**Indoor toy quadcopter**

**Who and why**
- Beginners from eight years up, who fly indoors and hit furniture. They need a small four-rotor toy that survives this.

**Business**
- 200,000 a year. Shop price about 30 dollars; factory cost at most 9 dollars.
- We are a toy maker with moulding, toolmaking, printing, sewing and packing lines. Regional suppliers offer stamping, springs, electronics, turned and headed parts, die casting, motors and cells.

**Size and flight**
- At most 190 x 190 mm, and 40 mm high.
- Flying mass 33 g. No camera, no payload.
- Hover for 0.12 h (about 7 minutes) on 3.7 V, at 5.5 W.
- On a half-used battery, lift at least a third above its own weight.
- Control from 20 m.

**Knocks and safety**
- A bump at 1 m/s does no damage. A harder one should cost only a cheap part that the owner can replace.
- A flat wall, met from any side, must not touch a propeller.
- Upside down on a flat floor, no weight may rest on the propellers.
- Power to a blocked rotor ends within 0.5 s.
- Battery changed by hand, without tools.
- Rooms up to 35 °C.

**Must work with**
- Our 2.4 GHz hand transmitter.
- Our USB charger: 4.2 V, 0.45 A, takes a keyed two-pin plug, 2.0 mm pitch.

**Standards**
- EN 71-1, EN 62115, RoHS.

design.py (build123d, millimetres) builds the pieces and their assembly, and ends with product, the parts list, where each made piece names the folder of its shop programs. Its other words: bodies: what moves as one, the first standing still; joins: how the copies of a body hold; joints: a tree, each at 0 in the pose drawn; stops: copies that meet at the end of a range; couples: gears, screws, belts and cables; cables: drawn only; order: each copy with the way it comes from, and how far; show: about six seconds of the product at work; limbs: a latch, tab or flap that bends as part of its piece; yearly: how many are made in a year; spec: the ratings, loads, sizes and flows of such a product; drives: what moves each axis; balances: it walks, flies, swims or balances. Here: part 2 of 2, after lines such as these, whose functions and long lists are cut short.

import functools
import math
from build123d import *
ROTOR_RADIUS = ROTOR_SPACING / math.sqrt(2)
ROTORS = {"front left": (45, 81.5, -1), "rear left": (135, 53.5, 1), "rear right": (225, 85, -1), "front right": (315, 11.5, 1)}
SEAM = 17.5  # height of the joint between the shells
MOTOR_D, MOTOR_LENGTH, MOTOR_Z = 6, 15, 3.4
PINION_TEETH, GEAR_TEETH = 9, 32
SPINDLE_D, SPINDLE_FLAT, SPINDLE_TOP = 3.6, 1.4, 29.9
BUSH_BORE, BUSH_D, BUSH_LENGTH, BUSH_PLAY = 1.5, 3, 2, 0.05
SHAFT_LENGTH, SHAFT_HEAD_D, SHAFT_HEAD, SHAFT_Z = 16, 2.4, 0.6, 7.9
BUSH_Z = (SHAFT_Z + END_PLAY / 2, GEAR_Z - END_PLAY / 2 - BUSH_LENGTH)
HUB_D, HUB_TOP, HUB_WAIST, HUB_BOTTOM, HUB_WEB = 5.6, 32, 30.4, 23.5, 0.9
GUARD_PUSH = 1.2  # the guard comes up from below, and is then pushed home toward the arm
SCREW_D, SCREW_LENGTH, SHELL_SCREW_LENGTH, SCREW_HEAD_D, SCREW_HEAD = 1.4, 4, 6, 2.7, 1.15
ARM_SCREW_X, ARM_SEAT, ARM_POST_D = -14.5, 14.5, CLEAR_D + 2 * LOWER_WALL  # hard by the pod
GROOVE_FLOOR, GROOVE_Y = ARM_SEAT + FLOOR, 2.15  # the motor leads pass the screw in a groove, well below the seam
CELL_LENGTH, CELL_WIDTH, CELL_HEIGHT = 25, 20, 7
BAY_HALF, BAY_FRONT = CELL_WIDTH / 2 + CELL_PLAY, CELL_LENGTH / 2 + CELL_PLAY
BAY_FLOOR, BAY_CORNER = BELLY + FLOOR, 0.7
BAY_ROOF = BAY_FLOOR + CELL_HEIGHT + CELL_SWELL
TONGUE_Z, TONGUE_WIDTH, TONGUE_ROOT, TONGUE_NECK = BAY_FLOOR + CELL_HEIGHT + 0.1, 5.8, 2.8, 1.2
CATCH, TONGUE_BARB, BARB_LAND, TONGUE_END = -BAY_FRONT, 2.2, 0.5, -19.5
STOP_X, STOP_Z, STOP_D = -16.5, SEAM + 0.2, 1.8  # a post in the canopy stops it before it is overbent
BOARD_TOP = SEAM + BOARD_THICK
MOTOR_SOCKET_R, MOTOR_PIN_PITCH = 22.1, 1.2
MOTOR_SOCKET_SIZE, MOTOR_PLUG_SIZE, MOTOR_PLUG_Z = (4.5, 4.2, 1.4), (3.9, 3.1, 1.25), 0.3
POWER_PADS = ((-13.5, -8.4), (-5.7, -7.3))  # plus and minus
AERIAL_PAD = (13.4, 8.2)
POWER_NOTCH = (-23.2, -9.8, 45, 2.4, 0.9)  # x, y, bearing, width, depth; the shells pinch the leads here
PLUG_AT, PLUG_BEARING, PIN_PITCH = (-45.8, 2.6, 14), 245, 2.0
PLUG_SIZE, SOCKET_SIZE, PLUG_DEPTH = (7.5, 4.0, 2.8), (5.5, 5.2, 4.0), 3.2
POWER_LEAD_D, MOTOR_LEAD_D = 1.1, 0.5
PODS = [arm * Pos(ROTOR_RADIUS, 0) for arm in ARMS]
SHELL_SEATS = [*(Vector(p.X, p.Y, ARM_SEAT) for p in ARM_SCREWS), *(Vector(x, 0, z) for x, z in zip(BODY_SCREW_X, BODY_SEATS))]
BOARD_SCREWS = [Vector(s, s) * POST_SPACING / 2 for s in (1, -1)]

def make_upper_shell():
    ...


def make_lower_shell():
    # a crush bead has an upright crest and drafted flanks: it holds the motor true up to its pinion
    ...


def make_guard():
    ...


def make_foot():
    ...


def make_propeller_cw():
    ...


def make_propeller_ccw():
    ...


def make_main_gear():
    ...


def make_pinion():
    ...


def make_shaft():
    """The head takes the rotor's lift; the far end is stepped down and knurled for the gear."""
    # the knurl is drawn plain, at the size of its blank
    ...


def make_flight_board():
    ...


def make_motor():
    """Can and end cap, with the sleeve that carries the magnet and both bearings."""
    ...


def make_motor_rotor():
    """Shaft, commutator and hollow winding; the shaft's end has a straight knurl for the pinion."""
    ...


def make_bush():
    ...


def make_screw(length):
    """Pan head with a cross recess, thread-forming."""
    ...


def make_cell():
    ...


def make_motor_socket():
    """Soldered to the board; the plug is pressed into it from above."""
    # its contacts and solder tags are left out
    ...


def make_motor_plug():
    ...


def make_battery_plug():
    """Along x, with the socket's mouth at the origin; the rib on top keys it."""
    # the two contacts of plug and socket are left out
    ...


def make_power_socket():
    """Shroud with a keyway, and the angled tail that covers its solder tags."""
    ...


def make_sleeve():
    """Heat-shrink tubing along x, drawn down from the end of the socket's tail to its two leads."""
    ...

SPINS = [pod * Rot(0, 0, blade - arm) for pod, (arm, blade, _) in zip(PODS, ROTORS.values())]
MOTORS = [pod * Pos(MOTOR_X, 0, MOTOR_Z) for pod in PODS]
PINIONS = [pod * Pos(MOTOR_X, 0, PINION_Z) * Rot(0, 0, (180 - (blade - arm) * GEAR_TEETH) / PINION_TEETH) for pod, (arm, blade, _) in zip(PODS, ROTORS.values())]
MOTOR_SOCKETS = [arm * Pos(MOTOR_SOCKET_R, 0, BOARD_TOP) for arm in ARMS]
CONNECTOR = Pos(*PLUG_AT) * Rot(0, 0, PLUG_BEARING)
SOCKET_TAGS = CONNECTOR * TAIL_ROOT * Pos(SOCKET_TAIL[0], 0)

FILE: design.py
if __name__ == "__main__":
    guard, foot, main_gear, pinion, shaft, bush = make_guard(), make_foot(), make_main_gear(), make_pinion(), make_shaft(), make_bush()
    motor, motor_rotor, motor_socket, motor_plug = make_motor(), make_motor_rotor(), make_motor_socket(), make_motor_plug()
    screw, shell_screw = make_screw(SCREW_LENGTH), make_screw(SHELL_SCREW_LENGTH)
    propeller_cw, propeller_ccw = make_propeller_cw(), make_propeller_ccw()
    assembly = Compound(children=[
        Location() * make_lower_shell(),  # Lower shell-1
        Location() * make_upper_shell(),  # Upper shell-1
        *[pod * guard for pod in PODS],  # Guard
        *[pod * foot for pod in PODS],  # Foot
        *[pod * Pos(0, 0, BUSH_Z[0]) * bush for pod in PODS],  # Bush
        *[pod * Pos(0, 0, BUSH_Z[1]) * bush for pod in PODS],  # Bush
        *[place * motor for place in MOTORS[1::2]],  # Motor
        *[place * motor_rotor for place in MOTORS[1::2]],  # Motor rotor
        *[place * motor for place in MOTORS[0::2]],  # Reverse motor
        *[place * motor_rotor for place in MOTORS[0::2]],  # Reverse motor rotor
        *[place * pinion for place in PINIONS],  # Pinion
        *[spin * Pos(0, 0, SHAFT_Z) * shaft for spin in SPINS],  # Rotor shaft
        *[spin * main_gear for spin in SPINS],  # Main gear
        *[spin * propeller_cw for spin in SPINS[0::2]],  # Propeller CW
        *[spin * propeller_ccw for spin in SPINS[1::2]],  # Propeller CCW
        *[spin * Pos(0, 0, SPINDLE_TOP + HUB_WEB) * screw for spin in SPINS],  # Hub screw
        *[Pos(seat) * Rot(180, 0, 0) * shell_screw for seat in SHELL_SEATS],  # Shell screw
        *[Pos(p.X, p.Y, BOARD_TOP) * screw for p in BOARD_SCREWS],  # Board screw
        Pos(0, 0, SEAM) * make_flight_board(),  # Flight board-1
        *[place * motor_socket for place in MOTOR_SOCKETS],  # Motor socket
        *[place * motor_plug for place in MOTOR_SOCKETS],  # Motor plug
        Pos(0, 0, BAY_FLOOR) * make_cell(),  # Battery-1
        CONNECTOR * make_battery_plug(),  # Battery plug-1
        CONNECTOR * make_power_socket(),  # Power socket-1
        SOCKET_TAGS * make_sleeve(),  # Sleeve-1
    ])


def cable(d, colour, points):
    """A lead on the frame through points; it leaves and arrives along its first and last steps."""
    points = [Vector(p) for p in points]
    steps = [(b - a).normalized() for a, b in zip(points, points[1:])]
    ways = [steps[0], *((a + b).normalized() for a, b in zip(steps, steps[1:])), steps[-1]]
    return {"d": d, "finish": f"{colour} plastic", "through": [["frame", [round(v, 2) for v in p], [round(v, 2) for v in w]] for p, w in zip(points, ways)]}


def motor_lead(pod, pole, colour):
    """From the end cap round under the cup's ledge, up between two ribs, through the groove beside the screw and along the arm to its plug. pole: 0 plus, 1 minus."""
    side = 2 * pole - 1
    lane, groove, low = 0.3 * side, GROOVE_Y * side, GROOVE_FLOOR + MOTOR_LEAD_D / 2 + 0.1
    plug, pin, high = MOTOR_SOCKET_R + MOTOR_SOCKET_SIZE[0] / 2 - ROTOR_RADIUS, MOTOR_PIN_PITCH / 2 * side, BOARD_TOP + MOTOR_PLUG_Z + MOTOR_PLUG_SIZE[2] / 2
    way = [(-6.6, lane, MOTOR_Z + 0.1), (-6.6, lane, MOTOR_Z), (-7.04, lane, MOTOR_Z - 1.05), (-8.1, lane, MOTOR_Z - 1.48), (-9.16, lane, MOTOR_Z - 1.05), (-9.6, lane, MOTOR_Z),
           (-9.6, lane, 5), (-9.6, lane, 12), (-9.7, lane, 14), (-10.7, 0.9 * side, low - 0.1), (-12.6, 1.8 * side, low + 0.05), (ARM_SCREW_X, groove, low), (-17, 1.8 * side, low),
           (-22, side, low), (-28, pin, high - 0.6), (plug + 1.5, pin, high), (plug, pin, high)]
    return cable(MOTOR_LEAD_D, colour, [(pod * Pos(point)).position for point in way])


def power_lead(pole, colour):
    """From its pad through the notch in the lower shell to the socket's tail."""
    (x, y), (nx, ny, _, _, depth), lane, top = POWER_PADS[pole], POWER_NOTCH, 1.2 * pole - 0.6, BOARD_TOP
    tag = (SOCKET_TAGS * Pos(0, lane)).position
    return cable(POWER_LEAD_D, colour, [
        (x, y, top - 0.2), (x, y, top + 0.2), (x - 2.2, y + 0.7, top + 2.4), *[(-16, -5, top + 2.4)] * pole, (nx + 2.2 - 0.65 * lane, ny + 3.6 + 0.75 * lane, SEAM + 0.3),
        (nx - 0.65 * lane, ny + 0.75 * lane, SEAM - depth / 2), (-27, -12.4 + lane, 15.6), (-34, -11.6 + lane, 14.4), (SOCKET_TAGS * Pos(4, lane)).position, tag])


def cell_lead(pole):
    """From the cell's protection strip out under the tail to the plug."""
    lane, rear, z = 0.6 - 1.2 * pole, -CELL_LENGTH / 2, BAY_FLOOR + CELL_HEIGHT - 2
    pin = lambda x: (CONNECTOR * Pos(PLUG_DEPTH - PLUG_SIZE[0] - x, PIN_PITCH * (pole - 0.5))).position
    return cable(POWER_LEAD_D, "white", [(rear, 7.4 + lane, z), (rear - 3, 7.4 + lane, z), (-30, 7.8 + lane, 12.6), (-37.5, 10 + lane, 14), (-41.3 - 0.6 * lane, 9.3 + lane, 14), pin(0.6), pin(0)])


FOUR = range(1, 5)
PROPELLERS = ["Propeller CW-1", "Propeller CCW-1", "Propeller CW-2", "Propeller CCW-2"]
# Each motor is built for one way of turning, seen on its shaft's end, and turns against its rotor; plus is pin 1 of every plug.
DRIVE_MOTORS = [("Reverse motor-1", "Reverse motor rotor-1"), ("Motor-1", "Motor rotor-1"), ("Reverse motor-2", "Reverse motor rotor-2"), ("Motor-2", "Motor rotor-2")]
LEAD_COLOURS = {-1: ("white", "black"), 1: ("red", "blue")}  # by the rotor's hand
MOTOR_NAME = "coreless brushed motor 6 x 15 mm, 3.7 V, 17000 rpm/V, 1.6 mN m stall, knurled shaft"
CW_MOTOR, CCW_MOTOR = f"{MOTOR_NAME}, clockwise, red and blue leads", f"{MOTOR_NAME}, anticlockwise, white and black leads"
BATTERY_CONNECTOR = "keyed two-pin battery connector, 2.0 mm pitch, solid tin-plated pins, 9 A, RoHS"
SCREW = {"bought": f"TAPPING {SCREW_D}x{SCREW_LENGTH}"}
LATCH_ROOT = BAY_FRONT - 0.5
LATCH_LIFT = round(math.degrees(math.atan((STOP_Z - TONGUE_Z - TONGUE_NECK) / (LATCH_ROOT - STOP_X + STOP_D / 2))), 1)
ABOVE, BELOW = [0, 0, 1], [0, 0, -1]


def copies(name, numbers=FOUR):
    return [f"{name}-{n}" for n in numbers]


product = {
    "name": "Toy quadcopter",
    "yearly": 200000,
    "pieces": {
        "Lower shell": {"folder": "lower_shell", "material": "ABS", "finish": "white plastic"},
        "Upper shell": {"folder": "upper_shell", "material": "ABS", "finish": "white plastic"},
        "Guard": {"folder": "guard", "material": "PP", "finish": "white plastic"},
        "Foot": {"folder": "foot", "material": "TPE", "finish": "#55585c plastic"},
        "Propeller CW": {"folder": "propeller_cw", "material": "PP", "finish": "white plastic"},
        "Propeller CCW": {"folder": "propeller_ccw", "material": "PP", "finish": "white plastic"},
        "Main gear": {"folder": "main_gear", "material": "acetal (POM)", "finish": "#e6e2d6 plastic"},
        "Pinion": {"folder": "pinion", "material": "PA6", "finish": "#e6e2d6 plastic"},
        "Rotor shaft": {"folder": "rotor_shaft", "material": "stainless steel 420", "finish": "stainless steel"},
        "Bush": {"bought": f"oil-filled sintered bronze bush {BUSH_BORE} x {BUSH_D} x {BUSH_LENGTH}, plastics-safe PAO oil", "finish": "bronze", "material": "sintered bronze", "grams": 0.07},
        "Flight board": {"folder": "flight_board", "material": "FR4", "finish": "green plastic"},
        "Motor": {"bought": CW_MOTOR, "finish": "nickel", "material": "steel", "grams": 1.4},
        "Motor rotor": {"bought": CW_MOTOR, "finish": "copper", "material": "copper", "grams": 0.4},
        "Reverse motor": {"bought": CCW_MOTOR, "finish": "nickel", "material": "steel", "grams": 1.4},
        "Reverse motor rotor": {"bought": CCW_MOTOR, "finish": "copper", "material": "copper", "grams": 0.4},
        "Motor socket": {"bought": "keyed two-pin board socket, 1.2 mm pitch, 3 A, Molex 78171-0002", "finish": "black plastic", "material": "PA6", "grams": 0.03},
        "Motor plug": {"bought": "keyed two-pin crimp plug, 1.2 mm pitch, 3 A, Molex 78172-0002", "finish": "black plastic", "material": "PA6", "grams": 0.02},
        # protection and thermistor lie inside the cell's wrap and cut it off there; only two leads come out
        "Battery": {"bought": "lithium-polymer cell 3.7 V 0.22 Ah 25C, 50C burst, rated for charging at 0.45 A, 25 x 20 x 7, with protection circuit and thermistor", "finish": "aluminium", "grams": 6},
        "Battery plug": {"bought": BATTERY_CONNECTOR, "finish": "white plastic", "material": "PA6", "grams": 0.15},
        "Power socket": {"bought": BATTERY_CONNECTOR, "finish": "white plastic", "material": "PA6", "grams": 0.2},
        "Sleeve": {"bought": "heat-shrink tubing 4.8 mm, 3 : 1, polyolefin", "finish": "black rubber", "material": "rubber", "grams": 0.02},
        "Hub screw": SCREW, "Board screw": SCREW, "Shell screw": {"bought": f"TAPPING {SCREW_D}x{SHELL_SCREW_LENGTH}"},
    },
    "bodies": {
        "frame": [],
        **{f"{name} rotor": [f"Rotor shaft-{n}", f"Main gear-{n}", PROPELLERS[n - 1], f"Hub screw-{n}"] for n, name in zip(FOUR, ROTORS)},
        **{f"{name} motor": [rotor, f"Pinion-{n}"] for n, name, (_, rotor) in zip(FOUR, ROTORS, DRIVE_MOTORS)},
    },
    "joins": [
        *[[bush, "Lower shell-1", "press"] for bush in copies("Bush", range(1, 9))],
        *[[can, "Lower shell-1", "press"] for can, _ in DRIVE_MOTORS],
        *[[f"Pinion-{n}", rotor, "press"] for n, (_, rotor) in zip(FOUR, DRIVE_MOTORS)],
        *[[f"Motor socket-{n}", "Flight board-1", "solder"] for n in FOUR],
        *[[f"Motor plug-{n}", f"Motor socket-{n}", "press"] for n in FOUR],
        *[[f"Main gear-{n}", f"Rotor shaft-{n}", "press"] for n in FOUR],
        *[[f"Foot-{n}", "Lower shell-1", "press"] for n in FOUR],
        *[[f"Guard-{n}", "Lower shell-1", "snap"] for n in FOUR],
        ["Battery-1", "Lower shell-1", "snap"],
        ["Sleeve-1", "Power socket-1", "press"],  # slid on loose and shrunk with hot air
    ],
    # each hinge turns all round, but its motor drives it one way only; the spindle's flat turns the propeller, and the hub screw only holds it down
    "joints": [
        *[{"name": f"{name} rotor", "type": "hinge", "on": "frame", "moves": f"{name} rotor", "at": list((pod * Pos(0, 0, BUSH_Z[1])).position), "axis": ABOVE} for name, pod in zip(ROTORS, PODS)],
        *[{"name": f"{name} motor", "type": "hinge", "on": "frame", "moves": f"{name} motor", "at": list((place * Pos(0, 0, MOTOR_LENGTH - 1)).position), "axis": ABOVE} for name, place in zip(ROTORS, MOTORS)],
    ],
    # 2.1 of lift at the barb frees the cell, with 3.2 N on the ramp and 0.9 % of strain; the stop allows 2.8, at under 1.2 %
    "limbs": [{"name": "cell latch", "of": "Lower shell-1", "box": [[TONGUE_END - 0.5, -TONGUE_WIDTH / 2 - 0.5, TONGUE_Z - TONGUE_BARB - 0.5], [LATCH_ROOT, TONGUE_WIDTH / 2 + 0.5, SEAM]],
               "at": [LATCH_ROOT, 0, BAY_ROOF + TONGUE_ROOT / 2], "axis": [0, 1, 0], "range": [0, LATCH_LIFT]}],
    "stops": [{"joint": "cell latch", "at": LATCH_LIFT, "between": ["cell latch", "Upper shell-1"]}],
    "couples": [{"follows": f"{name} motor", "drive": f"{name} rotor", "ratio": -GEAR_TEETH / PINION_TEETH, "between": [f"Pinion-{n}", f"Main gear-{n}"]} for n, name in zip(FOUR, ROTORS)],
    # The motor gives 0.35 mN m at 0.7 A and 0.5 mN m at 0.95 A, through 3.56 : 1 at 85 %. A propeller takes 0.8 mN m to hover at
    # 8,500 rpm; the four lift 65 g at 11,500 rpm on 3.7 V, and reach about 12,000 rpm on a fresh cell.
    "drives": [{"joint": f"{name} rotor", "by": list(motor), "rated": 0.001, "peak": 0.0015, "speed": 72000} for name, motor in zip(ROTORS, DRIVE_MOTORS)],
    "balances": True,
    # Rails: VBAT, 3.7 V from the cell through the two-pin connector to J1: 1.5 A in hover and 3.8 A at full throttle. Four stalled
    #        motors (1.3 ohm each) would ask 11.4 A; the cell's own 0.15 ohm leaves 8.8 A at 4.2 V, within its 11 A burst and the plug's 9 A.
    #        +3V0, 3.0 V and 40 mA from regulator U4, for controller U1, gyro U2, receiver U3 and amplifier U5.
    # Motors: front left on J2 by Q1, rear left on J3 by Q2, rear right on J4 by Q3, front right on J5 by Q4; each is switched on its
    #        low side, 0.95 A at full throttle and 2.85 A stalled, over its own pair of leads in the arm. The aerial hangs on AE1.
    # Shunt R16 in the cell's plus and amplifier U5 give U1 the motors' current, 0.2 V an ampere or 4 mA a count. It cuts the pulses back to hold the sum
    #        under 4.5 A, and stops all four when the sum stays 0.7 A over what the throttles call for during 0.2 s: a blocked motor warms by 3 K.
    # No brakes, encoders or stop button: pulling the plug cuts the drives.
    "cables": [
        *[motor_lead(pod, pole, LEAD_COLOURS[hand][pole]) for pod, (_, _, hand) in zip(PODS, ROTORS.values()) for pole in (0, 1)],
        power_lead(0, "red"), power_lead(1, "black"), cell_lead(0), cell_lead(1),
        cable(0.5, "grey", [(*AERIAL_PAD, BOARD_TOP - 0.2), (*AERIAL_PAD, SEAM + 2), (10, 6.5, 23.2), (2, 4, 25.4), (-12, 2.5, 25.6)]),
    ],
    "order": [
        {"put": ["Lower shell-1"]},
        {"put": copies("Bush"), "from": BELOW, "travel": 10},
        {"put": copies("Bush", range(5, 9)), "from": ABOVE, "travel": 6},
        # each motor goes in with its leads folded back along the can
        *[step for n, motor in zip(FOUR, DRIVE_MOTORS) for step in (
            {"group": f"motor {n}", "steps": [{"put": list(motor)}, {"put": [f"Pinion-{n}"], "from": ABOVE, "travel": 6}]},
            {"put": [f"@motor {n}"], "from": ABOVE, "travel": 20})],
        {"put": copies("Rotor shaft"), "from": BELOW, "travel": 24},
        {"put": copies("Main gear"), "from": ABOVE, "travel": 8},
        # the board comes with its sockets, its aerial and its power lead soldered on, with lead-free SAC305 like all its parts
        {"group": "board", "steps": [{"put": ["Flight board-1"]}, {"put": copies("Motor socket"), "from": ABOVE, "travel": 4}]},
        {"put": ["@board"], "from": ABOVE, "travel": 15},
        {"put": copies("Board screw", (1, 2)), "from": ABOVE, "travel": 8},
        # the plugs come on the motors' leads, which are pushed down into their grooves here
        {"put": copies("Motor plug"), "from": ABOVE, "travel": 6},
        {"put": ["Upper shell-1"], "from": ABOVE, "travel": 16},
        {"put": copies("Shell screw", range(1, 7)), "from": BELOW, "travel": 20},
        *[{"put": [f"Guard-{n}"], "path": [list(Plane(pod).x_dir * GUARD_PUSH), [0, 0, -35]]} for n, pod in zip(FOUR, PODS)],
        {"put": copies("Foot"), "from": BELOW, "travel": 8},
        {"put": PROPELLERS, "from": ABOVE, "travel": 12},
        {"put": copies("Hub screw"), "from": ABOVE, "travel": 8},
        {"put": ["Battery-1"], "from": [-1, 0, 0], "travel": 46},
        # the plug comes on the cell's leads, and socket and sleeve on the board's; the pilot joins the two before each flight
        {"put": ["Power socket-1", "Battery plug-1"], "from": ABOVE, "travel": 22},
        {"put": ["Sleeve-1"], "from": list(Plane(SOCKET_TAGS).x_dir), "travel": 3},
    ],
    "show": [
        {"move": {f"{name} rotor": hand * 360 for name, (_, _, hand) in ROTORS.items()}, "seconds": 1.5},
        {"move": {f"{name} rotor": hand * 2160 for name, (_, _, hand) in ROTORS.items()}, "seconds": 2.5, "steady": True},
        {"move": {f"{name} rotor": hand * 3600 + 360 for name, (_, _, hand) in ROTORS.items()}, "seconds": 2, "steady": True},
    ],
    "spec": {"size": [180, 180, None], "grams": 33, "volts": 3.7, "watts": 5.5, "run_hours": 0.12},
}
